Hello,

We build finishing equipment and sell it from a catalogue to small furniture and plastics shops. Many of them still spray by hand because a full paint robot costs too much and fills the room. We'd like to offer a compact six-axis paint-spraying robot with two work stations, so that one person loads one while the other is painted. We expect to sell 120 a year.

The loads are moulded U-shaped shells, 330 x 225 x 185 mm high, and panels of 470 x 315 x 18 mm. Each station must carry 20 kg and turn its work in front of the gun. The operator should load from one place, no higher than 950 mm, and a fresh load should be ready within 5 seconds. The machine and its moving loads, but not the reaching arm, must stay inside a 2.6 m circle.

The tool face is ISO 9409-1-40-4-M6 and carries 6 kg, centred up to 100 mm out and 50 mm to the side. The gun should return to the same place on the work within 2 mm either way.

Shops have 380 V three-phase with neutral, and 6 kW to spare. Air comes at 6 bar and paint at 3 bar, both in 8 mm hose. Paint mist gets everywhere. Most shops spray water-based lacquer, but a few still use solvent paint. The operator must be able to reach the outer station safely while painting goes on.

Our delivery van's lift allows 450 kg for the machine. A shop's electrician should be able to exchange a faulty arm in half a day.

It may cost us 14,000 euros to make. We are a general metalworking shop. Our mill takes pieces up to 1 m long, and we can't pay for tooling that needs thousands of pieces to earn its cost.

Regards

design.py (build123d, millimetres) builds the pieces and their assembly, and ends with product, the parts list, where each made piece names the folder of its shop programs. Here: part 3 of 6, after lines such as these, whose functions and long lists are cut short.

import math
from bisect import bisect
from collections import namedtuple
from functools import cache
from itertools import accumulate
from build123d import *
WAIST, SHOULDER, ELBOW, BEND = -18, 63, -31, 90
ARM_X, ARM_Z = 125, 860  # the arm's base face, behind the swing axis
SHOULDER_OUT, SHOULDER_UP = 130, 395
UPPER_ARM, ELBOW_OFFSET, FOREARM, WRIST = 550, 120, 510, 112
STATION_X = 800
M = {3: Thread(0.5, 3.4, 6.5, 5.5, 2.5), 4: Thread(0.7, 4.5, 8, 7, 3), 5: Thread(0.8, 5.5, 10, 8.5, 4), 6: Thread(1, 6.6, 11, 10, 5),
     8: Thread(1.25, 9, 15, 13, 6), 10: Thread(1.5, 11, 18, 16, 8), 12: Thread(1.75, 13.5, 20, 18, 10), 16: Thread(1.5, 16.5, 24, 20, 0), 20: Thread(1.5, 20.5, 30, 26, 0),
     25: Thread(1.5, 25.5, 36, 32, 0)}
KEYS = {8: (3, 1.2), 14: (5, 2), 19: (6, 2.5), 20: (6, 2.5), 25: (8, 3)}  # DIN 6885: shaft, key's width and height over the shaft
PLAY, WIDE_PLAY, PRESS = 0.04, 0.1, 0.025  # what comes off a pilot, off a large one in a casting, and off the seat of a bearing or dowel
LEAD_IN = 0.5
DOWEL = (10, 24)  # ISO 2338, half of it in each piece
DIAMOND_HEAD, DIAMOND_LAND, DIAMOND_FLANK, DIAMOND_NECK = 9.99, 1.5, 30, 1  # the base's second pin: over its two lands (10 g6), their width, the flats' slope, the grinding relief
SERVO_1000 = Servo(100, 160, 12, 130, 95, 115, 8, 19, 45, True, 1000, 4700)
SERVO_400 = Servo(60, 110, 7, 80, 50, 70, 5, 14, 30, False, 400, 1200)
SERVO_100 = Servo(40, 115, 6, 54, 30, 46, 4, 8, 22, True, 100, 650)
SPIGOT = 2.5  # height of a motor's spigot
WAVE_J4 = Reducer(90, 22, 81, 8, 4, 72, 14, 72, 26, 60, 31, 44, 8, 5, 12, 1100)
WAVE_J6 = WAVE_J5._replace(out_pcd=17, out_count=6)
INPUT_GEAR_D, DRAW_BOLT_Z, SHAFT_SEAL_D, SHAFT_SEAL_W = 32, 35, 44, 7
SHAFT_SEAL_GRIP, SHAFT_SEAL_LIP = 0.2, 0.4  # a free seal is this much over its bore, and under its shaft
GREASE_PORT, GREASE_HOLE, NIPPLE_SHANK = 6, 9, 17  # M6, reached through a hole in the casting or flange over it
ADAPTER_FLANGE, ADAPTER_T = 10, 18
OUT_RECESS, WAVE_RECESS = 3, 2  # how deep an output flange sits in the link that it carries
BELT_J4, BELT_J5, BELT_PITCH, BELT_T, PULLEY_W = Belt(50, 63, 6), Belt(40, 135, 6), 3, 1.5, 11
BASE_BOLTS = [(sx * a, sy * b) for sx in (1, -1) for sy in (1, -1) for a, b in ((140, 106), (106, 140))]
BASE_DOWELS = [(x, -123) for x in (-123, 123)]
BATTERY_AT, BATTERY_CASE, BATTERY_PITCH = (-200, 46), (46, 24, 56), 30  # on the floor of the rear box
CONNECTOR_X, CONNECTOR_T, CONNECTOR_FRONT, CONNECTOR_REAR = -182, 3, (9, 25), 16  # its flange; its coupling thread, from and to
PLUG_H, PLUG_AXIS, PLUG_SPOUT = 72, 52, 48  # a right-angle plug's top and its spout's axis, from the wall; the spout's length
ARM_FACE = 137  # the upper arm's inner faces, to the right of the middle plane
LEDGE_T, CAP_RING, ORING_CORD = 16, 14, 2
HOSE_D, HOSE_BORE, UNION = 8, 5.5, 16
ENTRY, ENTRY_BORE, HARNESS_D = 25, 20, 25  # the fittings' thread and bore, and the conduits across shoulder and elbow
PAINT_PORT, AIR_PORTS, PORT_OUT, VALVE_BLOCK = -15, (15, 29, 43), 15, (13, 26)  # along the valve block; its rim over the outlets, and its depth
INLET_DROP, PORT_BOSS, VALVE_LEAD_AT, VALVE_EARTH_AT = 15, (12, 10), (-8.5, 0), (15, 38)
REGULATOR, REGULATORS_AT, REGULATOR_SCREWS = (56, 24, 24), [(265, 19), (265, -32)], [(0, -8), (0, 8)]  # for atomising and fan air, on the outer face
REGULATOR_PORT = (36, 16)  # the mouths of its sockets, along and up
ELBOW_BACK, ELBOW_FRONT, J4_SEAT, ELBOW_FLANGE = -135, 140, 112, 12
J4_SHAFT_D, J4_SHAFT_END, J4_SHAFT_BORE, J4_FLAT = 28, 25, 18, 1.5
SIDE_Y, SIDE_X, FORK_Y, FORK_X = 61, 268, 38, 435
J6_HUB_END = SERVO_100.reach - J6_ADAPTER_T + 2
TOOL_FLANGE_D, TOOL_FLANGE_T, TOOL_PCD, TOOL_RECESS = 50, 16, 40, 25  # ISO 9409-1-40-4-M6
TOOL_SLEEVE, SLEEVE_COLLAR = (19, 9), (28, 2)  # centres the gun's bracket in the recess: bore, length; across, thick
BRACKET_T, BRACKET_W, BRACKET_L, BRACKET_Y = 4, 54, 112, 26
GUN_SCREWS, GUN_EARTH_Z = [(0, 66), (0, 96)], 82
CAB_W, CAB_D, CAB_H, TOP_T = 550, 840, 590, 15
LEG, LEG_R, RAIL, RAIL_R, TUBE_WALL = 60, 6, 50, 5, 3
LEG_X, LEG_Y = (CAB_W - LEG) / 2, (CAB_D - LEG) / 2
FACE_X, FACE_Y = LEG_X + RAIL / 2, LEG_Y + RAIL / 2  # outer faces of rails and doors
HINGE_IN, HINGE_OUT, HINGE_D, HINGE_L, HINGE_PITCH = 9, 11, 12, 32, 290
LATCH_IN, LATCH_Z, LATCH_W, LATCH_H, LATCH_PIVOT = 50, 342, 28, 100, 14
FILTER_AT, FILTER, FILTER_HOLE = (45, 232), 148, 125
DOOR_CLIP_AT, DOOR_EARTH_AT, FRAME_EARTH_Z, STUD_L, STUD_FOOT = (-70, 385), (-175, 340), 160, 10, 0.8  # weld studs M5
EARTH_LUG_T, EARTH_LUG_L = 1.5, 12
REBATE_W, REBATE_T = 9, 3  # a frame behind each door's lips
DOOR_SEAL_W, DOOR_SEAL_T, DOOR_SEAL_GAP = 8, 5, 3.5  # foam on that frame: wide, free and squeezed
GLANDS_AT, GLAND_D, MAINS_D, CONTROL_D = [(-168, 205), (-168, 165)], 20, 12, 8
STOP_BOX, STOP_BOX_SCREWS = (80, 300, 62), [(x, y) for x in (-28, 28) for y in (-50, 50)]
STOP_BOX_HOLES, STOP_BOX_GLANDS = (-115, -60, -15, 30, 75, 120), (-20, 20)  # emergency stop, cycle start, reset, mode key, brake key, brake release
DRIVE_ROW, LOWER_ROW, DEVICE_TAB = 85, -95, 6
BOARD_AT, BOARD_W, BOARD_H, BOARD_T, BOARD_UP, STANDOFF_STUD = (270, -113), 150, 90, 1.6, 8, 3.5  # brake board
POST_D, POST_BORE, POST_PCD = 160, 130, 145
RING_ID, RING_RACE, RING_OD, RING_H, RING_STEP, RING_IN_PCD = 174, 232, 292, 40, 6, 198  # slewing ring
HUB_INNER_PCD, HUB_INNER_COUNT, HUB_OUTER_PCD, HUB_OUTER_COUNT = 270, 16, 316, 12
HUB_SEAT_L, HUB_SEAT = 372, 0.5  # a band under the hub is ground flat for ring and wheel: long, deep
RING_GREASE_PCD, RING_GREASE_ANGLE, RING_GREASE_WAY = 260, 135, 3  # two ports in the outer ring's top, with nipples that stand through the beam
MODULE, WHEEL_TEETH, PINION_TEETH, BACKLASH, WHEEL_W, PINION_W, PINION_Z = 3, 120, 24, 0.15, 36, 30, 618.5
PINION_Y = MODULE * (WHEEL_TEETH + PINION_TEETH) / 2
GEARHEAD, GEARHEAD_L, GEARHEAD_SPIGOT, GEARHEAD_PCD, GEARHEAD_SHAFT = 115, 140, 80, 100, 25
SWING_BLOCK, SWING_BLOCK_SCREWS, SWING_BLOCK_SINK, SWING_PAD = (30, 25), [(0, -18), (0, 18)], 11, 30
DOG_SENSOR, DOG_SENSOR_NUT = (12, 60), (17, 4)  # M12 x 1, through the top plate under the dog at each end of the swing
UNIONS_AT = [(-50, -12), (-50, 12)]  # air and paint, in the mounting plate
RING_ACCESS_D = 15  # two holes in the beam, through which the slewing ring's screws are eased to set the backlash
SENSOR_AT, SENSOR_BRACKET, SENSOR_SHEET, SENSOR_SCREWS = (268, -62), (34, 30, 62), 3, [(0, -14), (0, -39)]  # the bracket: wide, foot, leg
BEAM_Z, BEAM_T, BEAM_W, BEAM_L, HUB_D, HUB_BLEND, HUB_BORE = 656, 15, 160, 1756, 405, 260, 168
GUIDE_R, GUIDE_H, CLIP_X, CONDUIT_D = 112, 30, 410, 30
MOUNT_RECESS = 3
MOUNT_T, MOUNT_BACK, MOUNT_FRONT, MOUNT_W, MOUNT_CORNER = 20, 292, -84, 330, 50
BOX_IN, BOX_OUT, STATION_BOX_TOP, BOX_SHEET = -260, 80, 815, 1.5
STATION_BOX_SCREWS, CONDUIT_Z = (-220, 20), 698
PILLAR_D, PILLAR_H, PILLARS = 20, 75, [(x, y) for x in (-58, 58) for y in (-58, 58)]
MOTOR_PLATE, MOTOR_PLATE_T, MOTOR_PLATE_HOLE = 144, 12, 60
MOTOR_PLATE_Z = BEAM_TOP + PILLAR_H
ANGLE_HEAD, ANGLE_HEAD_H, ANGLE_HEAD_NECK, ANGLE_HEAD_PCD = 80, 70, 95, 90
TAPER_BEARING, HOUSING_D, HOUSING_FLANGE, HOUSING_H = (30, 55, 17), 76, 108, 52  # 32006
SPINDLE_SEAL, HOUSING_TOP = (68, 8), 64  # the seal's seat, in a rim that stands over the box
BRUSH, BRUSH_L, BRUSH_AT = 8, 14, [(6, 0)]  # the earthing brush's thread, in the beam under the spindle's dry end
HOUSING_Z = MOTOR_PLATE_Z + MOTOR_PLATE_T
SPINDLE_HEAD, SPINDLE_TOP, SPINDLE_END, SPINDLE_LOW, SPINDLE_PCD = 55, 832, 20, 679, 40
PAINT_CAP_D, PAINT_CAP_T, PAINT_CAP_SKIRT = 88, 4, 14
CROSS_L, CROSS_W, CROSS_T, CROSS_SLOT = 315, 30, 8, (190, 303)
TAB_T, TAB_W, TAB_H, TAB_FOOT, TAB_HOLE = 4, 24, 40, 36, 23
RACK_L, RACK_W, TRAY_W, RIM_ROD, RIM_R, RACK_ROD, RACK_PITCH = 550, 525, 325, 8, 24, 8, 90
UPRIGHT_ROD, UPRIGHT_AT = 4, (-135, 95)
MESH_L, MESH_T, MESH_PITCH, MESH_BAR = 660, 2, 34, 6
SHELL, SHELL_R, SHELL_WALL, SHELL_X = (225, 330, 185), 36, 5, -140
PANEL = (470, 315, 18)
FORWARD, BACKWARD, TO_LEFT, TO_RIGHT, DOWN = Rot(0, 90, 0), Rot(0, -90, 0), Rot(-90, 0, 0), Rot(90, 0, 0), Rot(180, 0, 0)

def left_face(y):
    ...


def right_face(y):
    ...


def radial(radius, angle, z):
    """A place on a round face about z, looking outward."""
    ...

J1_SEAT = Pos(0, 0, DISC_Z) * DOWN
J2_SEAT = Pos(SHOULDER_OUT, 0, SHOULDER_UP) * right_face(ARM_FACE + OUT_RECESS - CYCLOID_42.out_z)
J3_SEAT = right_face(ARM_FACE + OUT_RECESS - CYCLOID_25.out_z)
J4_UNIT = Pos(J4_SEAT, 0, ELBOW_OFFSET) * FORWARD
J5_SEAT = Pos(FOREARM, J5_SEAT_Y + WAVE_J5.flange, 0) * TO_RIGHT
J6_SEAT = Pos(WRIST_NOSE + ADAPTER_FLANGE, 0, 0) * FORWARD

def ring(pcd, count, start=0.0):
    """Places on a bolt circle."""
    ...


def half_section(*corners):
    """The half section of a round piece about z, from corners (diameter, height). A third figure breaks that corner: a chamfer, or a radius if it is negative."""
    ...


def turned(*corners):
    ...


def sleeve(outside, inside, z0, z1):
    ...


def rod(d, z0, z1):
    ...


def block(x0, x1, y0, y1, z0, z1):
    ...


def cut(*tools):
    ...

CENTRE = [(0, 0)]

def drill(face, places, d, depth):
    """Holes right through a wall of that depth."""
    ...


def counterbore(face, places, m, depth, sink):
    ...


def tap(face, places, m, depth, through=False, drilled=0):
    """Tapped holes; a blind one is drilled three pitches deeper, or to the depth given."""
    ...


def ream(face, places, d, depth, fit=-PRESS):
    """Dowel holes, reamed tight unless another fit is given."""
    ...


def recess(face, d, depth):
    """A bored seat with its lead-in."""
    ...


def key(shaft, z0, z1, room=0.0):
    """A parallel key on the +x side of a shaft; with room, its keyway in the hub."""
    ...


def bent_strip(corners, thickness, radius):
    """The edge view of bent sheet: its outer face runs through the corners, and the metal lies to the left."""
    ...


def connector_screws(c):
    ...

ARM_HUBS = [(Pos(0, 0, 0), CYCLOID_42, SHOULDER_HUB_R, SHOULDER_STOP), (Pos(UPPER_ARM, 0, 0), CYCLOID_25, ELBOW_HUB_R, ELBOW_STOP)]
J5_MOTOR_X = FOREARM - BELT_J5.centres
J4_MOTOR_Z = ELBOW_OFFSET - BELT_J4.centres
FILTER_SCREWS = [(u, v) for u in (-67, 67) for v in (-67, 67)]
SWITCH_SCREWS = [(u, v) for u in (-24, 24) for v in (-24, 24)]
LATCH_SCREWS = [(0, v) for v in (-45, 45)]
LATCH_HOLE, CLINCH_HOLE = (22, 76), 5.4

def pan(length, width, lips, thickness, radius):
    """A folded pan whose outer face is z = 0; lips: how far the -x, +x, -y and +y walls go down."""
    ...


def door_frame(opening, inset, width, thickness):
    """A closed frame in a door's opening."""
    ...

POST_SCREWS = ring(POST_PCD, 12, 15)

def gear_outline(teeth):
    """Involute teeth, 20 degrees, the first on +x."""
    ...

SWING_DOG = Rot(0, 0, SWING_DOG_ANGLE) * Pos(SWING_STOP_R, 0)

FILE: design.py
def make_swing_wheel():
    with BuildPart() as wheel:
        extrude(gear_outline(WHEEL_TEETH), amount=WHEEL_W)
        recess(DOWN, RING_OD + WIDE_PLAY, WHEEL_W)
        tap(Pos(0, 0, WHEEL_W), ring(HUB_OUTER_PCD, HUB_OUTER_COUNT), 8, 18)
        tap(SWING_DOG * DOWN, SWING_BLOCK_SCREWS, 10, 14)
    return wheel.part


PINION_SINK, PINION_WASHER = 7, (34, 3)


def make_pinion():
    with BuildPart() as pinion:
        extrude(gear_outline(PINION_TEETH), amount=PINION_W)
        recess(DOWN, GEARHEAD_SHAFT, PINION_W)
        recess(Pos(0, 0, PINION_W), PINION_WASHER[0] + 2, PINION_SINK)
        cut(key(GEARHEAD_SHAFT, 0, PINION_W, 0.3))
    return pinion.part


STATIONS = [Rot(0, 0, a) * Pos(STATION_X, 0, 0) for a in (180, 0)]  # the far one carries the wire rack
BOX_SCREW_Z = BEAM_T / 2
GUIDES, CLIPS = ring(2 * GUIDE_R, 4), [(s * CLIP_X, s * 26) for s in (-1, 1)]
RING_GREASE_PORTS = ring(RING_GREASE_PCD, 2, RING_GREASE_ANGLE)


def beam_outline():
    with BuildSketch() as outline:
        Rectangle(BEAM_L, BEAM_W)
        Circle(HUB_D / 2)
        fillet([v for v in outline.vertices() if abs(v.X) < HUB_D and abs(v.Y) > 1], HUB_BLEND)
        fillet([v for v in outline.vertices() if abs(v.X) > BEAM_L / 2 - 1], 3)
        Circle(HUB_BORE / 2, mode=Mode.SUBTRACT)
    return outline.sketch


def make_beam():
    top = Pos(0, 0, BEAM_T)
    with BuildPart() as beam:
        extrude(beam_outline(), amount=BEAM_T)
        cut(block(-HUB_SEAT_L / 2, HUB_SEAT_L / 2, -HUB_D, HUB_D, 0, HUB_SEAT))
        drill(top, RING_GREASE_PORTS, GREASE_HOLE, BEAM_T)
        drill(top, ring(HUB_INNER_PCD, HUB_INNER_COUNT, 11.25) + ring(HUB_OUTER_PCD, HUB_OUTER_COUNT), M[8].clear, BEAM_T)
        drill(top, ring(RING_IN_PCD, 2, 45), RING_ACCESS_D, BEAM_T)
        tap(top, GUIDES, 8, BEAM_T, through=True)
        tap(top, CLIPS, 5, BEAM_T, through=True)
        for station in STATIONS:
            drill(station * top, PILLARS, M[8].clear, BEAM_T)
            tap(station * top, BRUSH_AT, BRUSH, BEAM_T, through=True)
            for side in (left_face, right_face):
                tap(station * Pos(0, 0, BOX_SCREW_Z) * side(BEAM_W / 2), [(x, 0) for x in STATION_BOX_SCREWS], 4, 9)
    return beam.part


SENSOR_FOOT_SCREWS = [(u, 19) for u in (-9, 9)]


def mounting_plate_outline():
    with BuildSketch() as outline:
        with Locations(((MOUNT_BACK + MOUNT_FRONT) / 2, 0)):
            RectangleRounded(MOUNT_BACK - MOUNT_FRONT, MOUNT_W, MOUNT_CORNER)
    return outline.sketch


def make_mounting_plate():
    top = Pos(0, 0, MOUNT_T)
    with BuildPart() as plate:
        extrude(mounting_plate_outline(), amount=MOUNT_T)
        recess(DOWN, POST_D, MOUNT_RECESS)
        counterbore(top, POST_SCREWS, 8, MOUNT_T - MOUNT_RECESS, 9)
        tap(top * Pos(ARM_X, 0), BASE_BOLTS, 12, MOUNT_T, through=True)
        ream(top * Pos(ARM_X, 0) * Rot(0, 0, 180), BASE_DOWELS, DOWEL[0], DOWEL[1] / 2)
        tap(top, UNIONS_AT, UNION, MOUNT_T - MOUNT_RECESS, through=True)
        tap(DOWN, [(SENSOR_AT[0] + u, -SENSOR_AT[1] - v) for u, v in SENSOR_FOOT_SCREWS], 5, 10)
    return plate.part


def make_sensor_bracket():
    width, foot, leg = SENSOR_BRACKET
    with BuildPart() as bracket:
        extrude(Plane.YZ * bent_strip([(foot, 0), (0, 0), (0, -leg)], SENSOR_SHEET, SENSOR_SHEET), amount=width / 2, both=True)
        drill(Pos(0, 0, 0), SENSOR_FOOT_SCREWS, M[5].clear, SENSOR_SHEET)
        tap(right_face(0) * Pos(0, -12), SENSOR_SCREWS, 3, SENSOR_SHEET, through=True)
    return bracket.part


# ======== Stations

def make_end_box():
    """Its origin is the middle of its top; its corners are welded shut, and the seams aren't drawn."""
    length, width, low = BOX_OUT - BOX_IN, BEAM_W + 2 * BOX_SHEET, STATION_BOX_TOP - BEAM_Z
    middle, bend = (BOX_OUT + BOX_IN) / 2, 2 * BOX_SHEET
    with BuildPart() as box:
        add(pan(length, width, (low - BEAM_T - 1, low, low, low), BOX_SHEET, BOX_SHEET))
        for side in (-1, 1):  # the long walls run on to close the corners
            add(block(-length / 2, length / 2, side * BEAM_W / 2, side * width / 2, -low, -bend - BOX_SHEET))
        drill(Pos(-middle, 0), CENTRE, HOUSING_D + 2, BOX_SHEET)
        drill(Pos(-length / 2, 0, CONDUIT_Z - STATION_BOX_TOP) * BACKWARD, CENTRE, CONDUIT_D + 2.5, BOX_SHEET)
        for side in (left_face, right_face):
            drill(Pos(-middle, 0, BOX_SCREW_Z - low) * side(width / 2), [(x, 0) for x in STATION_BOX_SCREWS], M[4].clear, BOX_SHEET)
    return box.part


def make_pillar():
    with BuildPart() as pillar:
        revolve(half_section((0, 0), (PILLAR_D, 0, LEAD_IN), (PILLAR_D, PILLAR_H, LEAD_IN), (0, PILLAR_H)), Axis.Z)
        tap(Pos(0, 0, PILLAR_H), CENTRE, 8, 14)
        tap(DOWN, CENTRE, 8, 14)
    return pillar.part


def make_motor_plate():
    top = Pos(0, 0, MOTOR_PLATE_T)
    with BuildPart() as plate:
        with BuildSketch():
            RectangleRounded(MOTOR_PLATE, MOTOR_PLATE, 10)
        extrude(amount=MOTOR_PLATE_T)
        recess(top, MOTOR_PLATE_HOLE, MOTOR_PLATE_T)
        drill(top, PILLARS, M[8].clear, MOTOR_PLATE_T)
        drill(top, ring(ANGLE_HEAD_PCD, 4, 45), M[6].clear, MOTOR_PLATE_T)
    return plate.part


HOUSING_FLANGE_T, HOUSING_PILOT = 10, 3


def make_spindle_housing():
    _, cup, width = TAPER_BEARING
    pilot, seat, land = MOTOR_PLATE_HOLE - PLAY, cup - PRESS, cup - 6
    with BuildPart() as housing:
        revolve(half_section((seat, -HOUSING_PILOT, LEAD_IN), (pilot, -HOUSING_PILOT, LEAD_IN), (pilot, 0), (HOUSING_FLANGE, 0, LEAD_IN), (HOUSING_FLANGE, HOUSING_FLANGE_T, LEAD_IN),
                             (HOUSING_D, HOUSING_FLANGE_T), (HOUSING_D, HOUSING_TOP, 1), (SPINDLE_SEAL[0], HOUSING_TOP, 1), (SPINDLE_SEAL[0], HOUSING_H), (seat, HOUSING_H, LEAD_IN),
                             (seat, HOUSING_H - width), (land, HOUSING_H - width), (land, width), (seat, width)), Axis.Z)
        drill(Pos(0, 0, HOUSING_FLANGE_T), ring(ANGLE_HEAD_PCD, 4, 45), M[6].clear, HOUSING_FLANGE_T)
    return housing.part


LOCKNUT_H, SPINDLE_KEY, SPINDLE_RELIEF = 9, (-58, -18), (27.6, -1, 2.15)  # heights from the housing's seat; the thread's relief: across, from, to
SPINDLE_THREAD = (-LOCKNUT_H - 0.5, SPINDLE_RELIEF[1])


def keyseat(shaft, z0, z1):
    width, proud = KEYS[shaft]
    with BuildSketch() as seat:
        with Locations((0, (z0 + z1) / 2)):
            SlotOverall(z1 - z0, width, rotation=90)
    return Plane.YZ.offset(shaft / 2 + proud - width) * seat.sketch


def make_spindle():
    """z = 0 is the housing's seat on the motor plate."""
    seat, low, top, end = TAPER_BEARING[0] - 0.01, SPINDLE_LOW - HOUSING_Z, SPINDLE_TOP - HOUSING_Z, SPINDLE_END - 0.02
    relief, r0, r1 = SPINDLE_RELIEF
    with BuildPart() as spindle:
        revolve(half_section((0, low), (end, low, 1), (end, SPINDLE_THREAD[0]), (seat, SPINDLE_THREAD[0], 1), (seat, r0), (relief, r0), (relief, r1), (seat, r1), (seat, HOUSING_H),
                             (38, HOUSING_H), (38, HOUSING_H + 2), (SPINDLE_HEAD, HOUSING_H + 2, 1), (SPINDLE_HEAD, top, 1), (0, top)), Axis.Z)
        extrude(keyseat(SPINDLE_END, *SPINDLE_KEY), amount=10, mode=Mode.SUBTRACT)
        tap(Pos(0, 0, top), ring(SPINDLE_PCD, 4, 45), 8, 13)
    return spindle.part


def make_paint_cap():
    with BuildPart() as cap:
        revolve(half_section((0, 0), (SPINDLE_HEAD + 0.1, 0), (SPINDLE_HEAD + 0.1, -3, LEAD_IN), (PAINT_CAP_D - 8, -3), (PAINT_CAP_D - 8, -PAINT_CAP_SKIRT), (PAINT_CAP_D, -PAINT_CAP_SKIRT, LEAD_IN),
                             (PAINT_CAP_D, PAINT_CAP_T, 2), (0, PAINT_CAP_T)), Axis.Z)
        drill(Pos(0, 0, PAINT_CAP_T), ring(SPINDLE_PCD, 4, 45), M[8].clear, PAINT_CAP_T)
    return cap.part


def make_cross():
    """Its seat on the spindle's screws and the tops of its arms are left bare, as are the underside of a rack's rim and the rods, pins and mesh where the work lies, so that the work is earthed."""
    with BuildPart() as cross:
        with BuildSketch():
            Circle(PAINT_CAP_D / 2)
            with PolarLocations(0, 2, angular_range=180):
                RectangleRounded(2 * CROSS_L, CROSS_W, 4)
            with PolarLocations(sum(CROSS_SLOT) / 2, 4):
                SlotCenterToCenter(CROSS_SLOT[1] - CROSS_SLOT[0], M[6].clear, mode=Mode.SUBTRACT)
        extrude(amount=CROSS_T)
        drill(Pos(0, 0, CROSS_T), ring(SPINDLE_PCD, 4, 45), M[8].clear, CROSS_T)
    return cross.part


def make_stop_tab():
    with BuildPart() as tab:
        extrude(Plane.XZ * bent_strip([(0, TAB_H), (0, 0), (TAB_FOOT, 0)], TAB_T, TAB_T), amount=TAB_W / 2, both=True)
        drill(Pos(0, 0, TAB_T), [(TAB_HOLE, 0)], M[6].clear, TAB_T)
    return tab.part


RIM_SEAM = 1


def rim(width):
    """A frame of bent rod, butt-welded in one long side."""
    x, y = (RACK_L - RIM_ROD) / 2, (width - RIM_ROD) / 2
    with BuildPart() as frame:
        with BuildLine() as path:
            FilletPolyline((x / 2 + RIM_SEAM, -y), (x, -y), (x, y), (-x, y), (-x, -y), (x / 2, -y), radius=RIM_R)
        with BuildSketch(Plane((x / 2 + RIM_SEAM, -y, 0), z_dir=(1, 0, 0))):
            Circle(RIM_ROD / 2)
        sweep(path=path.wire())
    return frame.part


def make_rack_rim():
    return rim(RACK_W)


def make_tray_rim():
    return rim(TRAY_W)


def plain_rod(d, length):
    with BuildPart() as piece:
        with BuildSketch():
            Circle(d / 2)
        extrude(amount=length)
    return piece.part


def make_rack_rod():
    return plain_rod(RACK_ROD, RACK_W)


UPRIGHT_L = SHELL[2] - SHELL_WALL - 2


def make_rack_pin():
    return plain_rod(UPRIGHT_ROD, UPRIGHT_L)


def make_tray_mesh():
    with BuildPart() as mesh:
        with BuildSketch():
            RectangleRounded(MESH_L, TRAY_W - 2, 10)
            with GridLocations(MESH_PITCH, MESH_PITCH, MESH_L // MESH_PITCH, TRAY_W // MESH_PITCH):
                Rectangle(MESH_PITCH - MESH_BAR, MESH_PITCH - MESH_BAR, mode=Mode.SUBTRACT)
        extrude(amount=MESH_T)
    return mesh.part

def make_shell_workpiece():
    depth, width, height = SHELL
    with BuildPart() as shell:
        for wall, mode in ((0, Mode.ADD), (SHELL_WALL, Mode.SUBTRACT)):
            with BuildSketch(Plane.YZ) as arch:
                Rectangle(width - 2 * wall, height - wall, align=(Align.CENTER, Align.MIN))
                fillet(arch.vertices().group_by(Axis.Y)[-1], SHELL_R - wall)
            extrude(amount=depth - wall, mode=mode)
    return shell.part


def make_panel_workpiece():
    with BuildPart() as panel:
        with BuildSketch():
            RectangleRounded(*PANEL[:2], 14)
        extrude(amount=PANEL[2])
        fillet(panel.edges().group_by(Axis.Z)[-1], 8)
    return panel.part


# ======== Bought units, to their catalogue sizes

SHAFT_ENDS = {8: (3, 8), 14: (5, 12), 19: (6, 16)}  # DIN 332: the thread in a shaft's end, and its depth
RUN = 0.1  # between the fixed and the turning part of a unit


def servo_ends(s):
    """Where stator and brake end, behind the flange."""
    return (-0.58 * s.length, -0.8 * s.length) if s.brake else (-0.75 * s.length,) * 2


def servo_outline(s, reliefs=True):
    with BuildSketch() as outline:
        Rectangle(s.frame, s.frame)
        Circle(s.corner / 2, mode=Mode.INTERSECT)
        if reliefs:  # room for the screws' heads and their key
            with PolarLocations(s.pcd / 2 + 10, 4, 45):
                SlotCenterToCenter(20, M[s.m].head + 1, mode=Mode.SUBTRACT)
    return outline.sketch


def plug_span(s, encoder):
    return (-0.97 * s.length, -0.85 * s.length) if encoder else (-0.36 * s.length, -0.2 * s.length)


def servo_plug(s, encoder):
    return block(0.35 * s.frame, 0.62 * s.frame, -0.12 * s.frame, 0.12 * s.frame, *plug_span(s, encoder))


def make_stator(s):
    end = servo_ends(s)[0]
    with BuildPart() as stator:
        extrude(servo_outline(s, reliefs=False), amount=-s.flange)
        extrude(servo_outline(s), amount=end)
        add([turned((0, 0), (s.spigot, 0), (s.spigot, SPIGOT, LEAD_IN), (0, SPIGOT)), servo_plug(s, False)])
        cut(rod(s.frame / 2 + 1, end + 3, -s.flange - 2), rod(s.shaft + RUN, end, SPIGOT))
        drill(Pos(0, 0, 0), ring(s.pcd, 4, 45), M[s.m].clear, s.flange)
    return stator.part


def make_brake(s):
    start, end = servo_ends(s)
    with BuildPart() as brake:
        extrude(Pos(0, 0, start) * servo_outline(s), amount=end - start)
        cut(rod(0.6 * s.frame + 1, start - 8.5, start - 3.5), rod(s.shaft + RUN, end, start))
    return brake.part


def make_encoder(s):
    start = servo_ends(s)[1]
    with BuildPart() as encoder:
        revolve(half_section((0, -s.length), (0.82 * s.frame, -s.length, 2), (0.82 * s.frame, start), (0.6 * s.frame, start), (0.6 * s.frame, 4 - s.length), (0, 4 - s.length)), Axis.Z)
        add(servo_plug(s, True))
    return encoder.part


def make_rotor(s):
    start, end = servo_ends(s)
    with BuildPart() as rotor:
        revolve(half_section((0, end - 8), (s.frame / 2, end - 8), (s.frame / 2, end - 6), (s.shaft, end - 6), (s.shaft, start + 3 + RUN), (s.frame / 2, start + 3 + RUN),
                             (s.frame / 2, -s.flange - 2 - RUN), (s.shaft, -s.flange - 2 - RUN), (s.shaft, s.reach, LEAD_IN), (0, s.reach)), Axis.Z)
        add(key(s.shaft, 8, s.reach - 2))
        if s.brake:
            add(rod(0.6 * s.frame, start - 8, start - 4))
        tap(Pos(0, 0, s.reach), CENTRE, *SHAFT_ENDS[s.shaft])
    return rotor.part


def reducer_shell(r, *inside):
    """A reducer's fixed ring: rear spigot, bolt flange and nose, round the given inner corners (front to rear)."""
    with BuildPart() as case:
        revolve(half_section((r.spigot - PLAY, -r.spigot_h, LEAD_IN), (r.spigot - PLAY, 0), (r.od, 0, LEAD_IN), (r.od, r.flange, LEAD_IN), (r.nose, r.flange), (r.nose, r.nose_z, LEAD_IN), *inside), Axis.Z)
        drill(Pos(0, 0, r.flange), ring(r.pcd, r.count), M[r.m].clear, r.flange)
    return case.part


def make_cycloid_case(r):
    bore, pins = r.out + RUN, r.out + 10 + RUN
    return reducer_shell(r, (bore, r.nose_z), (bore, 32 + RUN), (pins, 32 + RUN), (pins, 10 - RUN), (bore, 10 - RUN), (bore, -r.spigot_h))


def make_cycloid_output(r):
    bore = INPUT_GEAR_D + RUN
    with BuildPart() as output:
        revolve(half_section((bore, -3), (r.out, -3), (r.out, 10), (r.out + 10, 10), (r.out + 10, 32), (r.out, 32), (r.out, r.out_z, LEAD_IN), (0, r.out_z), (0, 42 + RUN), (bore, 42 + RUN)), Axis.Z)
        tap(Pos(0, 0, r.out_z), ring(r.out_pcd, r.out_count), r.out_m, r.out_depth)
    return output.part


def make_input_gear(s):
    back, floor = 4 - ADAPTER_T, s.reach - ADAPTER_T
    with BuildPart() as gear:
        revolve(half_section((s.shaft, back, LEAD_IN), (INPUT_GEAR_D, back, LEAD_IN), (INPUT_GEAR_D, 30), (22, 30), (22, 42), (0, 42), (0, floor), (s.shaft, floor)), Axis.Z)
        cut(key(s.shaft, back, floor, 0.2))
        counterbore(Pos(0, 0, 42), CENTRE, 6, 42 - floor, 42 - DRAW_BOLT_Z)
    return gear.part


def wave_sizes(r):
    """The flexspline's cup: outside, its mouth and its floor."""
    return r.spigot - 6, 2.5 - r.spigot_h, r.out_z - r.out_depth - 4


def make_wave_case(r, rear_bore):
    cup, mouth, floor = wave_sizes(r)
    bore, race = r.out + RUN, r.out_z - 7
    return reducer_shell(r, (bore, r.nose_z), (bore, race + 1.5 + RUN), (bore + 3, race), (bore, race - 1.5 - RUN), (bore, floor + 2 + RUN), (cup + RUN, floor + 2 + RUN),
                         (cup + RUN, mouth - 0.5), (rear_bore + RUN, mouth - 0.5), (rear_bore + RUN, -r.spigot_h))


def make_flexspline(r, bore=0):
    cup, mouth, floor = wave_sizes(r)
    race = r.out_z - 7
    with BuildPart() as spline:
        revolve(half_section((cup - 2, mouth), (cup, mouth), (cup, floor + 2), (r.out, floor + 2), (r.out, race - 1.5), (r.out + 2.8, race), (r.out, race + 1.5), (r.out, r.out_z, LEAD_IN),
                             (bore, r.out_z), (bore, floor), (cup - 2, floor)), Axis.Z)
        tap(Pos(0, 0, r.out_z), ring(r.out_pcd, r.out_count), r.out_m, r.out_depth)
    return spline.part


def make_wave_generator(r, hub, back):
    """Its cam with the thin bearing, on a hub that is bored for the hollow shaft (J4) or the motor (J6), or is a keyed shaft (J5)."""
    cup, mouth, _ = wave_sizes(r)
    front = mouth + 8.5
    with BuildPart() as generator:
        revolve(half_section((0, back), (hub, back, LEAD_IN), (hub, mouth), (cup - 2 - RUN, mouth), (cup - 2 - RUN, front), (0, front)), Axis.Z)
        if r == WAVE_J4:
            with BuildSketch(Plane.XY.offset(back)):
                Circle(J4_SHAFT_END / 2)
                with Locations((J4_SHAFT_END / 2 - J4_FLAT + 5, 0)):
                    Rectangle(10, 20, mode=Mode.SUBTRACT)
            extrude(amount=front - back, mode=Mode.SUBTRACT)
            add(sleeve(hub + 6, hub, -r.spigot_h - 3, -r.spigot_h - RUN))
        elif r == WAVE_J6:
            add(rod(hub, front, J6_HUB_END))
            cut(rod(SERVO_100.shaft, back, J6_HUB_END - 2), key(SERVO_100.shaft, back, J6_HUB_END - 2, 0.2))
            drill(Pos(0, 0, J6_HUB_END), CENTRE, M[3].clear, 2)
        else:
            add(key(hub, back + 2, -r.spigot_h - 3))
    return generator.part


def pulley_d(belt):
    return belt.teeth * BELT_PITCH / math.pi - 0.76


def set_screw_seat(belt, keyed):
    return Rot(0, 0, 180 * keyed) * Pos(pulley_d(belt) / 2, 0, PULLEY_W / 2) * FORWARD


def make_pulley(belt, bore, hub=0):
    d, rim, keyed = pulley_d(belt), 1.5, not hub
    with BuildPart() as pulley:
        with BuildSketch():
            Circle(d / 2)
            with PolarLocations(d / 2 - 0.3, belt.teeth):
                Circle(0.9, mode=Mode.SUBTRACT)
        extrude(amount=PULLEY_W)
        add([rod(d + 4, 0, rim), rod(d + 4, PULLEY_W - rim, PULLEY_W)] + [rod(bore + 3.5, -hub, 0)] * bool(hub))
        cut(rod(bore, -hub, PULLEY_W), *[key(bore, 0, PULLEY_W, 0.2)] if keyed else [])
        tap(set_screw_seat(belt, keyed), CENTRE, 4, (d - bore) / 2 + 1, through=True)
    return pulley.part


def make_belt(belt):
    """Round two like pulleys, the first at the origin and the other along +x."""
    # its teeth are left off
    with BuildPart() as band:
        with BuildSketch(Plane.XY.offset((PULLEY_W - belt.width) / 2)):
            with Locations((belt.centres / 2, 0)):
                SlotCenterToCenter(belt.centres, pulley_d(belt) + 2 * BELT_T)
                SlotCenterToCenter(belt.centres, pulley_d(belt), mode=Mode.SUBTRACT)
        extrude(amount=belt.width)
    return band.part


def make_bearing_ring(sizes, outer):
    bore, outside, width = sizes
    race = bore + 0.32 * (outside - bore)
    with BuildPart() as bearing:
        revolve(half_section(*[(race + RUN, 0), (outside, 0, 0.3), (outside, width, 0.3), (race + RUN, width)] if outer else [(bore, 0, 0.3), (race, 0), (race, width), (bore, width, 0.3)]), Axis.Z)
    return bearing.part


def make_taper_ring(outer):
    """The cone's wide end is up."""
    bore, outside, width = TAPER_BEARING
    small, large = bore + 8, outside - 8
    with BuildPart() as bearing:
        revolve(half_section(*[(small + RUN, 0), (outside, 0, 1), (outside, width, 0.3), (large + RUN, width)] if outer else [(bore, 0, 0.3), (small, 0), (large, width), (bore, width, 1)]), Axis.Z)
    return bearing.part


def make_sleeve(outside, inside, length):
    with BuildPart() as piece:
        revolve(half_section((inside, 0), (outside, 0, 0.3), (outside, length, 0.3), (inside, length)), Axis.Z)
    return piece.part


def make_locating_sleeve():
    (bore, length), (collar, thick) = TOOL_SLEEVE, SLEEVE_COLLAR
    with BuildPart() as bush:
        revolve(half_section((bore, -length), (TOOL_RECESS, -length, LEAD_IN), (TOOL_RECESS, 0), (collar, 0), (collar, thick), (bore, thick)), Axis.Z)
    return bush.part


def make_o_ring(bore):
    with BuildPart() as seal:
        Torus((bore + ORING_CORD) / 2, ORING_CORD / 2)
    return seal.part


def make_slewing_ring(outer):
    race, mid = RING_RACE, (RING_H + RING_STEP) / 2
    gap = RUN * outer
    track = [(race + gap, mid - 7 - gap), (race + 14 + 2 * gap, mid), (race + gap, mid + 7 + gap)]
    with BuildPart() as bearing:
        if outer:
            revolve(half_section((race + gap, RING_STEP), *track, (race + gap, RING_STEP + RING_H), (RING_OD, RING_STEP + RING_H, 1), (RING_OD, RING_STEP, 1)), Axis.Z)
            tap(Pos(0, 0, RING_STEP + RING_H), ring(HUB_INNER_PCD, HUB_INNER_COUNT, 11.25), 8, 18)
            tap(Pos(0, 0, RING_STEP + RING_H), RING_GREASE_PORTS, GREASE_PORT, 8, drilled=RING_STEP + RING_H - mid)
            cut(*[radial(race / 2, RING_GREASE_ANGLE + a, mid) * rod(RING_GREASE_WAY, 0, (RING_GREASE_PCD - race) / 2) for a in (0, 180)])
        else:
            revolve(half_section((RING_ID, 0, 1), (race, 0), *track, (race, RING_H), (RING_ID, RING_H, 1)), Axis.Z)
            counterbore(Pos(0, 0, RING_H), ring(RING_IN_PCD, 12, 15), 8, RING_H, 9)
    return bearing.part


CARRIER_D, CARRIER_Z, SUN_D, GEARHEAD_NECK = 84, -70, 30, 35  # inside the planetary gearhead


def make_planetary_case():
    back = -GEARHEAD_L
    with BuildPart() as case:
        revolve(half_section((0, back), (GEARHEAD, back), (GEARHEAD, 0, 1), (GEARHEAD_SPIGOT, 0), (GEARHEAD_SPIGOT, 5, LEAD_IN), (0, 5)), Axis.Z)
        extrude(Pos(0, 0, back) * servo_outline(SERVO_1000, reliefs=False), amount=30)
        cut(rod(GEARHEAD_NECK + RUN, -30, 5), rod(CARRIER_D + RUN, CARRIER_Z - RUN, -30 + RUN), rod(SUN_D + RUN, back, CARRIER_Z), Pos(0, 0, back) * input_bearing(SUN_D, RUN))
        recess(Pos(0, 0, back) * DOWN, SERVO_1000.spigot, 3)
        tap(Pos(0, 0, 0), ring(GEARHEAD_PCD, 4, 45), 8, 18)
        tap(Pos(0, 0, back) * DOWN, ring(SERVO_1000.pcd, 4, 45), 8, 14)
    return case.part


PINION_SEAT = PINION_Z - CAB_H + TOP_T
PINION_END = PINION_SEAT + PINION_W - PINION_SINK - 0.5


def make_planetary_carrier():
    with BuildPart() as carrier:
        revolve(half_section((0, CARRIER_Z), (CARRIER_D, CARRIER_Z), (CARRIER_D, -30), (GEARHEAD_NECK, -30), (GEARHEAD_NECK, PINION_SEAT), (GEARHEAD_SHAFT, PINION_SEAT),
                             (GEARHEAD_SHAFT, PINION_END, LEAD_IN), (0, PINION_END)), Axis.Z)
        add(key(GEARHEAD_SHAFT, PINION_SEAT + 1, PINION_END - 1))
        tap(Pos(0, 0, PINION_END), CENTRE, 8, 18)
    return carrier.part


def input_bearing(sleeve_d, room=0.0):
    return rod(sleeve_d + 14 + room, 20 - room, 30 + room)


def input_sleeve(s, outside, length):
    """A gearhead's input, in the motor's own frame."""
    with BuildPart() as sun:
        add([rod(outside, 4, length), input_bearing(outside)])
        recess(Pos(0, 0, 4) * DOWN, s.shaft, s.reach - 3)
        cut(key(s.shaft, 4, s.reach + 1, 0.2))
    return sun.part


def make_planetary_sun():
    return input_sleeve(SERVO_1000, SUN_D, GEARHEAD_L + CARRIER_Z - RUN)


ANGLE_MOTOR = Pos(-ANGLE_HEAD_NECK, 0, -ANGLE_HEAD_H / 2) * FORWARD * Rot(0, 0, 180)
CROWN_D, HOLLOW_D, ANGLE_INPUT_D = 60, 36, 24


def make_angle_case():
    half, s = ANGLE_HEAD / 2, SERVO_400
    with BuildPart() as case:
        with BuildSketch():
            RectangleRounded(ANGLE_HEAD, ANGLE_HEAD, 4)
        extrude(amount=-ANGLE_HEAD_H)
        extrude(ANGLE_MOTOR * servo_outline(s, reliefs=False), amount=ANGLE_HEAD_NECK - half)
        add(rod(MOTOR_PLATE_HOLE, 0, 2))
        cut(rod(HOLLOW_D + RUN, -ANGLE_HEAD_H, 2), rod(CROWN_D + RUN, -48 - RUN, -22 + RUN), ANGLE_MOTOR * rod(ANGLE_INPUT_D + RUN, 0, ANGLE_HEAD_NECK - 20),
            ANGLE_MOTOR * input_bearing(ANGLE_INPUT_D, RUN))
        recess(ANGLE_MOTOR * DOWN, s.spigot, 3)
        tap(Pos(0, 0, 0), ring(ANGLE_HEAD_PCD, 4, 45), 6, 13)
        tap(ANGLE_MOTOR * DOWN, ring(s.pcd, 4, 45), s.m, 11)
    return case.part


def make_angle_output():
    low = 2 - ANGLE_HEAD_H
    with BuildPart() as output:
        revolve(half_section((SPINDLE_END, low), (HOLLOW_D, low), (HOLLOW_D, -48), (CROWN_D, -48), (CROWN_D, -22), (HOLLOW_D, -22), (HOLLOW_D, 0), (SPINDLE_END, 0, LEAD_IN)), Axis.Z)
        cut(key(SPINDLE_END, low, 0, 0.3))
    return output.part


def make_angle_input():
    return input_sleeve(SERVO_400, ANGLE_INPUT_D, ANGLE_HEAD_NECK - CROWN_D / 2 - RUN)


def make_parallel_key():
    with BuildPart() as piece:
        extrude(keyseat(SPINDLE_END, *SPINDLE_KEY), amount=KEYS[SPINDLE_END][0])
    return piece.part


def make_locknut():
    with BuildPart() as nut:
        revolve(half_section((TAPER_BEARING[0], 0), (38, 0), (45, -2), (45, -LOCKNUT_H), (TAPER_BEARING[0], -LOCKNUT_H)), Axis.Z)
        with PolarLocations(22.5, 4):
            Box(4, 5, 3 * LOCKNUT_H, mode=Mode.SUBTRACT)
    return nut.part


@cache
def make_screw(kind, m, length):
    """ISO 4762 cap, ISO 7380 button, ISO 10642 countersunk or ISO 4026 set screw."""
    tip = [(0, -length), (m - 0.24 * m if m < 5 else m - 1.2, -length), (m, min(0.12 * m, 0.6) - length)]
    button = {4: 7.6, 5: 9.5, 6: 10.5, 8: 14}.get(m, 0)
    head, top, socket = {"cap": ([(m, 0), (M[m].head, 0), (M[m].head, m, 0.1 * m)], m, M[m].key),
                         "button": ([(m, 0), (button, 0), (button, 0.08 * m), (0.82 * button, 0.33 * m), (0.9 * m, 0.55 * m)], 0.55 * m, 0.62 * m),
                         "sunk": ([(m, -0.62 * m), (2.24 * m, 0)], 0, 0.66 * m),
                         "set": ([(m, 0)], 0, m / 2)}[kind]
    with BuildPart() as screw:
        revolve(half_section(*tip, *head, (0, top)), Axis.Z)
        with BuildSketch(Plane.XY.offset(top)):
            RegularPolygon(socket / 2, 6, major_radius=False)
        extrude(amount=-0.4 * m if kind == "button" else -0.5 * m, mode=Mode.SUBTRACT)
    return screw.part


def make_nut(thread, across, height):
    with BuildPart() as nut:
        with BuildSketch():
            RegularPolygon(across / 2, 6, major_radius=False)
            if thread:
                Circle(thread / 2, mode=Mode.SUBTRACT)
        extrude(amount=height)
    return nut.part


def make_stop_nut():
    """ISO 7040 M6, with a nylon ring."""
    thread, across, hexagon, height = 6, 10, 5.2, 7
    with BuildPart() as nut:
        add(make_nut(thread, across, hexagon))
        revolve(half_section((thread, hexagon), (0.94 * across, hexagon), (0.8 * across, height), (thread, height)), Axis.Z)
    return nut.part


def make_clinch_nut():
    with BuildPart() as nut:
        revolve(half_section((4, -0.9), (CLINCH_HOLE, -0.9), (CLINCH_HOLE, 0), (7.9, 0), (7.9, 2), (4, 2)), Axis.Z)
    return nut.part


def make_door_seal(opening):
    return door_frame(opening, (REBATE_W - DOOR_SEAL_W) / 2, DOOR_SEAL_W, DOOR_SEAL_T)


def make_pad(width, length, height):
    with BuildPart() as pad:
        with BuildSketch():
            Rectangle(width, length)
        extrude(amount=height)
    return pad.part


def make_dowel(d, length):
    with BuildPart() as pin:
        revolve(half_section((0, 0), (d, 0, d / 10), (d, length, d / 10), (0, length)), Axis.Z)
    return pin.part


def make_diamond_pin(d, length):
    """A round shank, and a head that is relieved to two lands: it locates along Y and is free along X."""
    half, neck, waist = length / 2, d - DIAMOND_NECK, DIAMOND_LAND / 2 + d / 2 * math.tan(math.radians(DIAMOND_FLANK))
    with BuildPart() as pin:
        revolve(half_section((0, 0), (d, 0, d / 10), (d, half), (neck, half), (neck, half + DIAMOND_NECK), (DIAMOND_HEAD, half + DIAMOND_NECK), (DIAMOND_HEAD, length, d / 10), (0, length)), Axis.Z)
        with BuildSketch(Plane.XY.offset(half)):
            Circle(d)
            Polygon(*[(s * x, s * y) for s in (1, -1) for x, y in ((DIAMOND_LAND / 2, -d / 2), (waist, 0), (DIAMOND_LAND / 2, d / 2))], align=None, mode=Mode.SUBTRACT)
        extrude(amount=half, mode=Mode.SUBTRACT)
    return pin.part


def make_lip_seal(shaft, bore, width):
    """DIN 3760: a ring with a stiff back, and a thin sprung lip that hangs from it."""
    with BuildPart() as seal:
        revolve(half_section((bore - 4, 0), (bore + SHAFT_SEAL_GRIP, 0, 0.5), (bore + SHAFT_SEAL_GRIP, width), (shaft + 3, width), (shaft - SHAFT_SEAL_LIP, width / 2),
                             (shaft + 2, width / 2 - 1), (shaft + 6, width - 2), (bore - 4, width - 2)), Axis.Z)
    return seal.part


def make_grommet(d, length, *ways):
    """A split rubber plug; ways: the place and diameter of each cable."""
    with BuildPart() as grommet:
        revolve(half_section((0, 0), (d + SHAFT_SEAL_GRIP, 0, 1), (d + SHAFT_SEAL_GRIP, length, 1), (0, length)), Axis.Z)
        for place, across in ways:
            drill(Pos(0, 0, length), [place], across, length)
    return grommet.part


def make_nipple():
    z = NIPPLE_SHANK + 4
    with BuildPart() as nipple:
        revolve(half_section((0, -6), (GREASE_PORT, -6, LEAD_IN), (GREASE_PORT, 0), (8, 0), (8, z), (4.5, z), (4.5, z + 2), (6.5, z + 3), (6.5, z + 6, 1.2), (0, z + 6)), Axis.Z)
        add(Pos(0, 0, NIPPLE_SHANK) * make_nut(0, 9, z - NIPPLE_SHANK))
        cut(rod(2, -6, z + 5))
    return nipple.part


def make_brush():
    """A sprung carbon in a threaded holder; its tip rides on the spindle's lower end."""
    tip = BEAM_Z - SPINDLE_LOW
    with BuildPart() as brush:
        revolve(half_section((0, tip), (5, tip), (5, -BRUSH_L), (BRUSH, -BRUSH_L), (BRUSH, 0), (0, 0)), Axis.Z)
        add(make_nut(0, 10, 6))
    return brush.part


SOCKET_H, SOCKET_THREAD, SPOUT_L, SPOUT_Z = 24, 9, 30, 26


def make_socket(angled=False):
    """A conduit's fitting on an M25 x 1.5 thread; the leads run through it unbroken."""
    body, top = HARNESS_D + 6, SPOUT_Z + HARNESS_D / 2 + 4 if angled else SOCKET_H
    with BuildPart() as socket:
        add(make_nut(0, 30, 5))
        revolve(half_section((0, -SOCKET_THREAD), (ENTRY, -SOCKET_THREAD, 1), (ENTRY, 5), (body, 5), (body, top, 1.5), (0, top)), Axis.Z)
        if angled:
            add(Pos(0, 0, SPOUT_Z) * FORWARD * rod(body - 1, 0, SPOUT_L))
            cut(Pos(0, 0, SPOUT_Z) * FORWARD * rod(ENTRY_BORE - 1, 0, SPOUT_L))
        cut(rod(ENTRY_BORE, -SOCKET_THREAD, top - 4 * angled))
    return socket.part


def make_gland(thread, bore=0):
    with BuildPart() as gland:
        add(make_nut(0, thread + 4, 5))
        revolve(half_section((0, -10), (thread, -10), (thread, 5), (thread + 4, 5), (thread + 4, 20, 1.5), (0, 20)), Axis.Z)
        if bore:
            cut(rod(bore, -10, 20))
    return gland.part


UNION_ENDS = (-28, 18)


def make_union():
    """A bulkhead union with a push-in socket at each end."""
    low, high = UNION_ENDS
    with BuildPart() as union:
        add(make_nut(0, 19, 5))
        revolve(half_section((0, low), (14, low, 1), (14, low + 8), (UNION, low + 8), (UNION, 0), (14, 0), (14, high, 1), (0, high)), Axis.Z)
        cut(rod(HOSE_BORE, low, high))
    return union.part


STOP_BOX_ENTRIES = [Pos(-STOP_BOX[0] / 2, y, STOP_BOX[2] / 3) * BACKWARD for y in STOP_BOX_GLANDS]


def make_stop_box():
    width, length, height = STOP_BOX
    with BuildPart() as box:
        with BuildSketch():
            RectangleRounded(width, length, 8)
        extrude(amount=height)
        add([entry * rod(GLAND_D + 4, 0, 20) for entry in STOP_BOX_ENTRIES])
        cut(*[Pos(0, y) * rod(22, height - 45, height) for y in STOP_BOX_HOLES])
        tap(DOWN, STOP_BOX_SCREWS, 5, 10)
    return box.part


def make_key_switch():
    with BuildPart() as switch:
        add(make_panel_unit(24, 12, 45))
        with BuildSketch(Plane.XZ):
            with Locations((0, 22)):
                RectangleRounded(20, 24, 5)
        extrude(amount=1.2, both=True)
    return switch.part


def make_plug(d, length):
    with BuildPart() as plug:
        revolve(half_section((0, 0), (0.55 * d, 0, 1), (0.55 * d, 0.2 * length), (d, 0.35 * length), (d, 0.7 * length), (0.85 * d, 0.7 * length), (0.85 * d, length),
                             (0.75 * d, length), (0.75 * d, 0.75 * length), (0, 0.75 * length)), Axis.Z)
    return plug.part


def make_panel_unit(head, height, body):
    """A lamp or button for a 22 mm hole; body is how far it reaches in."""
    with BuildPart() as unit:
        revolve(half_section((0, -body), (20, -body), (20, -12), (22, -12), (22, 0), (29, 0), (29, 4), (head, 5), (head, height, -0.2 * head), (0, height)), Axis.Z)
    return unit.part


SWITCH_PLATE, SWITCH_PLATE_T, SWITCH_DEPTH = 72, 8, 62


def make_switch_plate():
    with BuildPart() as plate:
        with BuildSketch():
            RectangleRounded(SWITCH_PLATE, SWITCH_PLATE, 6)
            Circle(5 + RUN / 2, mode=Mode.SUBTRACT)
        extrude(amount=SWITCH_PLATE_T)
        counterbore(Pos(0, 0, SWITCH_PLATE_T), SWITCH_SCREWS, 4, SWITCH_PLATE_T, 4.5)
    return plate.part


def make_switch_knob():
    z = SWITCH_PLATE_T + RUN
    with BuildPart() as knob:
        revolve(half_section((0, -12), (10, -12), (10, z), (54, z), (52, z + 14, -4), (0, z + 14)), Axis.Z)
        with BuildSketch(Plane.XY.offset(z)):
            SlotOverall(52, 14)
        extrude(amount=32, taper=3)
    return knob.part


def make_switch_block():
    with BuildPart() as contacts:
        with BuildSketch():
            RectangleRounded(60, 60, 3)
        extrude(amount=-SWITCH_DEPTH)
        cut(rod(10 + RUN, -11, 0))
        tap(Pos(0, 0, 0), SWITCH_SCREWS, 4, 9)
    return contacts.part


FILTER_T, FAN_DEPTH = 8, 50


def make_filter(fan):
    with BuildPart() as grille:
        with BuildSketch():
            RectangleRounded(FILTER, FILTER, 4)
        extrude(amount=FILTER_T)
        add(block(1 - FILTER_HOLE / 2, FILTER_HOLE / 2 - 1, 1 - FILTER_HOLE / 2, FILTER_HOLE / 2 - 1, -FAN_DEPTH if fan else -12, 0))
        cut(rod(FILTER_HOLE - 9, -FAN_DEPTH, 2))
        with Locations((0, 0, FILTER_T)), GridLocations(0, 12, 1, 10):
            Box(FILTER_HOLE - 9, 6, 2 * FILTER_T, mode=Mode.SUBTRACT)
        counterbore(Pos(0, 0, FILTER_T), FILTER_SCREWS, 4, FILTER_T, 4.5)
    return grille.part


TONGUE_Z, TONGUE_T, TONGUE_RAMP = LEG_Y - LEG / 2 - FACE_Y, 3, (5, 2.2)


def make_latch_body():
    with BuildPart() as latch:
        with BuildSketch():
            RectangleRounded(LATCH_W, LATCH_H, 4)
        extrude(amount=3)
        add(block(0.5 - LATCH_HOLE[0] / 2, LATCH_HOLE[0] / 2 - 0.5, 0.5 - LATCH_HOLE[1] / 2, LATCH_HOLE[1] / 2 - 0.5, -24, 0))
        cut(Pos(0, LATCH_PIVOT) * rod(12 + RUN, -24, 3))
        drill(Pos(0, 0, 3), LATCH_SCREWS, M[4].clear, 3)
    return latch.part


def make_latch_handle():
    with BuildPart() as handle:
        revolve(half_section((0, TONGUE_Z), (12, TONGUE_Z), (12, -28), (16, -28), (16, -24 - RUN), (12, -24 - RUN), (12, 4), (0, 4)), Axis.Z)
        with BuildSketch(Plane.XY.offset(3 + RUN)):
            with Locations((0, -LATCH_PIVOT)):
                RectangleRounded(20, 56, 4)
        extrude(amount=6)
        cut(Pos(0, -2 * LATCH_PIVOT) * sleeve(14, 12, 8, 10), Pos(0, -2 * LATCH_PIVOT) * block(-1, 1, -4, 4, 4, 10))  # the lock's barrel and keyhole
        add(block(-4, 4, -4, 4, TONGUE_Z - TONGUE_T + 0.3, TONGUE_Z))
        tap(Pos(0, 0, TONGUE_Z - TONGUE_T + 0.3) * DOWN, CENTRE, 5, 10)
    return handle.part


def make_latch_tongue():
    """Its ramp draws the door onto the seal."""
    with BuildPart() as tongue:
        with BuildSketch(Plane.XY.offset(TONGUE_Z)):
            with Locations((LATCH_IN / 2 + 6, 0)):
                SlotCenterToCenter(LATCH_IN + 12, 20)
        extrude(amount=-TONGUE_T)
        bearing_face = tongue.faces().sort_by(Axis.Z)[-1]
        chamfer(bearing_face.edges(), *TONGUE_RAMP, reference=bearing_face)
        add(rod(18, TONGUE_Z - TONGUE_T, TONGUE_Z))
        cut(block(-4, 4, -4, 4, TONGUE_Z - TONGUE_T, TONGUE_Z))
    return tongue.part


def make_hinge_half(on_frame, up):
    """A weld-on lift-off hinge; its axis is y (up says which way is up), the door's face is z = -HINGE_OUT, and the leg is toward -x."""
    r = HINGE_D / 2
    with BuildPart() as half:
        if on_frame:
            add([TO_LEFT * rod(HINGE_D, -HINGE_L, 0), TO_LEFT * rod(7, 0, HINGE_L - 8), block(-HINGE_IN - 12, 0, -HINGE_L, 0, LEG / 2 - RAIL / 2 - HINGE_OUT, -1)])
        else:
            add([TO_LEFT * rod(HINGE_D, 0, HINGE_L), block(-2, r + 8, 1, HINGE_L, -HINGE_OUT, -r - 1.5), block(0, r - 1, 1, HINGE_L, -HINGE_OUT, 0)])
            cut(TO_LEFT * rod(7 + RUN, 0, HINGE_L - 7))
        if up < 0:
            mirror(about=Plane.XZ, mode=Mode.REPLACE)
    return half.part


def make_device(device):
    """A panel device on two screw tabs, with its terminals on the front."""
    w, h, depth, _ = device
    with BuildPart() as unit:
        with BuildSketch():
            RectangleRounded(w, h, 2)
        extrude(amount=depth - 6)
        add(block(3 - w / 2, w / 2 - 3, 4 - h / 2, h / 2 - 4, depth - 6, depth))
        with BuildSketch():
            RectangleRounded(14, h + 4 * DEVICE_TAB, 3)
        extrude(amount=2)
        drill(Pos(0, 0, 2), [(0, s * (h / 2 + DEVICE_TAB)) for s in (-1, 1)], M[4].clear, 2)
    return unit.part


def make_standoff():
    with BuildPart() as post:
        add([make_nut(0, 5.5, BOARD_UP), rod(3, -STANDOFF_STUD, 0)])
        tap(Pos(0, 0, BOARD_UP), CENTRE, 3, 5)
    return post.part


def make_battery():
    length, width, height = BATTERY_CASE
    with BuildPart() as case:
        with BuildSketch():
            RectangleRounded(length, width, 3)
        extrude(amount=height)
        tap(DOWN, [(s * BATTERY_PITCH / 2, 0) for s in (-1, 1)], 4, 9)
    return case.part


def make_connector(c):
    """A keyed bulkhead socket on a square flange."""
    with BuildPart() as socket:
        with BuildSketch():
            RectangleRounded(c.flange, c.flange, 6)
        extrude(amount=CONNECTOR_T)
        revolve(half_section((0, -CONNECTOR_REAR), (c.hole - 1, -CONNECTOR_REAR, 1), (c.hole - 1, 0), (c.shell, 0), (c.shell, CONNECTOR_FRONT[1], 1), (0, CONNECTOR_FRONT[1])), Axis.Z)
        drill(Pos(0, 0, CONNECTOR_T), connector_screws(c), M[c.m].clear, CONNECTOR_T)
    return socket.part


def make_angle_plug(c):
    """Its coupling nut, and a backshell whose spout points along -y."""
    (low, mouth), nut, body = CONNECTOR_FRONT, c.shell + 6, c.shell - 7
    with BuildPart() as plug:
        revolve(half_section((c.shell, low), (nut, low, 1), (nut, mouth + 6, 1), (body, mouth + 6), (body, PLUG_H, -12), (0, PLUG_H), (0, mouth), (c.shell, mouth)), Axis.Z)
        add(Pos(0, 0, PLUG_AXIS) * TO_RIGHT * rod(body - 10, 0, PLUG_SPOUT))
    return plug.part


def make_dog_sensor():
    d, length = DOG_SENSOR
    with BuildPart() as sensor:
        revolve(half_section((0, -length), (d, -length, 1), (d, 0, 0.3), (0, 0)), Axis.Z)
    return sensor.part


def make_regulator():
    """In line with its hose, with a locking knob and a gauge on top."""
    (length, width, height), (reach, up) = REGULATOR, REGULATOR_PORT
    with BuildPart() as regulator:
        with BuildSketch():
            RectangleRounded(length, width, 3)
        extrude(amount=height)
        add([Pos(0, 0, up) * FORWARD * rod(14, -reach, reach), Pos(-15, 0) * rod(22, height, height + 8), Pos(15, 0) * turned((0, height), (18, height), (18, height + 16, 1.5), (0, height + 16))])
        cut(Pos(0, 0, up) * FORWARD * rod(HOSE_BORE, -reach, reach))
        drill(Pos(0, 0, height), REGULATOR_SCREWS, M[4].clear, height)
    return regulator.part


def make_sensor():
    with BuildPart() as sensor:
        with BuildSketch():
            with Locations((0, sum(v for _, v in SENSOR_SCREWS) / 2)):
                RectangleRounded(20, 33, 2)
        extrude(amount=11)
        drill(Pos(0, 0, 11), SENSOR_SCREWS, M[3].clear, 11)
    return sensor.part


def make_weld_stud():
    with BuildPart() as stud:
        revolve(half_section((0, 0), (6.5, 0), (6.5, STUD_FOOT), (5, STUD_FOOT), (5, STUD_L), (0, STUD_L)), Axis.Z)
    return stud.part


def make_earth_lug():
    with BuildPart() as lug:
        with BuildSketch():
            with Locations((EARTH_LUG_L / 2, 0)):
                SlotCenterToCenter(EARTH_LUG_L, 10)
            Circle(2.65, mode=Mode.SUBTRACT)
        extrude(amount=EARTH_LUG_T)
    return lug.part


def make_clip(d, out):
    """A P-clip that closes on that diameter, screwed down at the origin."""
    r, y = d / 2, -out
    with BuildPart() as clip:
        with BuildSketch(Plane.YZ):
            with Locations((y, r + 1.5)):
                Circle(r + 1.5)
            with Locations((y, 0)):
                Rectangle(8 - y, 2, align=(Align.MIN, Align.MIN))
            with Locations((y, r + 1.5)):
                Circle(r, mode=Mode.SUBTRACT)
        extrude(amount=6, both=True)
        drill(Pos(0, 0, 2), CENTRE, M[5].clear, 2)
    return clip.part


EYE_D, EYE_UP = 24, 19


def make_hose_eye():
    with BuildPart() as eye:
        with BuildSketch(Plane.YZ):
            with Locations((0, EYE_UP)):
                Circle(EYE_D / 2 + 3)
        extrude(amount=3, both=True)
        add([rod(10, 0, 7), rod(5, -6, 0)])
        cut(Pos(0, 0, EYE_UP) * FORWARD * rod(EYE_D, -6, 6))
    return eye.part


HOSE_PORTS, SUPPLY_PORTS = [(0, v) for v in (PAINT_PORT, *AIR_PORTS)], [(INLET_DROP, v) for v in (AIR_PORTS[0], PAINT_PORT)]
PORT_END = VALVE_BLOCK[1] + PORT_BOSS[1]


def make_valve_block():
    """On one M8 screw, with six push-in sockets on its front. Paint and air come in by the lower row; the air is shared out for atomising, fan and, by the valve, the trigger."""
    rim, deep = VALVE_BLOCK
    with BuildPart() as valves:
        add([rod(24, 0, 4), block(-rim, INLET_DROP + 8, PAINT_PORT - 8, AIR_PORTS[-1] + 8, 4, deep)])
        add([Pos(*port) * rod(PORT_BOSS[0], deep, PORT_END) for port in HOSE_PORTS + SUPPLY_PORTS])
        cut(*[Pos(*port) * rod(HOSE_BORE, PORT_OUT - 3, PORT_END) for port in HOSE_PORTS + SUPPLY_PORTS])
        cut(*[Pos(0, v, PORT_OUT) * FORWARD * rod(HOSE_BORE - 0.5, 0, u) for u, v in SUPPLY_PORTS])
        cut(Pos(0, 0, PORT_OUT) * TO_LEFT * rod(HOSE_BORE - 1, AIR_PORTS[0], AIR_PORTS[-1]))
        counterbore(Pos(0, 0, deep), CENTRE, 8, deep, deep - 9)
        tap(Pos(0, 0, deep), [VALVE_EARTH_AT], 5, 8)
    return valves.part


GUN_BODY, GUN_TIP = (52, 112), 150
GUN_Y = BRACKET_Y - 20
GUN_PORTS = [(GUN_Y + y, z) for y in (-8, 8) for z in (70, 94)]
GUN_EARTH = Pos(0, 0, GUN_EARTH_Z) * right_face(20 - GUN_Y)


def make_gun():
    z0, z1 = GUN_BODY
    with BuildPart() as gun:
        with BuildSketch(Plane.XY.offset(z0)):
            with Locations((0, GUN_Y)):
                RectangleRounded(44, 40, 4)
        extrude(amount=z1 - z0)
        add(Pos(0, GUN_Y) * turned((0, 14), (14, 14, 1), (14, 26), (36, 26, 3), (36, z0), (26, z0), (26, z1 + 8), (36, z1 + 8, 1), (36, z1 + 22, 2), (22, z1 + 22), (18, z1 + 29), (4, z1 + 30), (0, z1 + 32)))
        add([Pos(x, GUN_Y) * block(-3, 3, -5, 5, z1 + 20, GUN_TIP) for x in (-12, 12)])
        add([Pos(22, y, z) * FORWARD * rod(13, 0, 16) for y, z in GUN_PORTS])
        tap(left_face(BRACKET_Y), [(x, -z) for x, z in GUN_SCREWS], 6, 10)
        tap(GUN_EARTH, CENTRE, 5, 8)
    return gun.part


# ======== Where the links and units stand

BASE = Pos(ARM_X, 0, ARM_Z) * Rot(0, 0, 180)
TURRET = BASE * Rot(0, 0, WAIST)
UPPER = TURRET * Pos(SHOULDER_OUT, 0, SHOULDER_UP) * Rot(0, SHOULDER - 90, 0)
JOINT = UPPER * Pos(UPPER_ARM, 0, 0) * Rot(0, 90 + ELBOW, 0)  # the elbow housing
FORE = JOINT * Pos(0, 0, ELBOW_OFFSET)
HAND = FORE * Pos(FOREARM, 0, 0) * Rot(0, BEND, 0)
TOOL = HAND * Pos(WRIST, 0, 0) * FORWARD * Rot(0, 0, -90)
WORLD, HALF_TURN = Location(), Rot(0, 0, 180)


def up(z):
    return Pos(0, 0, z)


J1, J2, J3, J4, J5, J6 = TURRET * J1_SEAT, TURRET * J2_SEAT, JOINT * J3_SEAT, JOINT * J4_UNIT, FORE * J5_SEAT, HAND * J6_SEAT

HUBS = [UPPER * hub for hub, *_ in ARM_HUBS]
J1_OUT, J2_OUT, J3_OUT = BASE * J1_SEAT, *(hub * right_face(ARM_FACE + OUT_RECESS - unit.out_z) for hub, (_, unit, *_) in zip(HUBS, ARM_HUBS))
J5_OUT, J6_OUT = HAND * Pos(-FOREARM, 0, 0) * J5_SEAT, J6 * Rot(0, 0, -90)
SWING_HEAD = Pos(0, PINION_Y, CAB_H - TOP_T)
ANGLE_HEADS = [station * up(MOTOR_PLATE_Z) for station in STATIONS]
HOUSINGS = [station * up(HOUSING_Z) for station in STATIONS]
M1, M2, M3 = (seat * up(-ADAPTER_T) * Rot(0, 0, turn) for seat, turn in ((J1, 90), (J2, 180), (J3, 45)))
M4 = JOINT * Pos(ELBOW_BACK, 0, J4_MOTOR_Z) * BACKWARD
M5 = FORE * Pos(J5_MOTOR_X, 0, 0) * left_face(SIDE_Y) * HALF_TURN
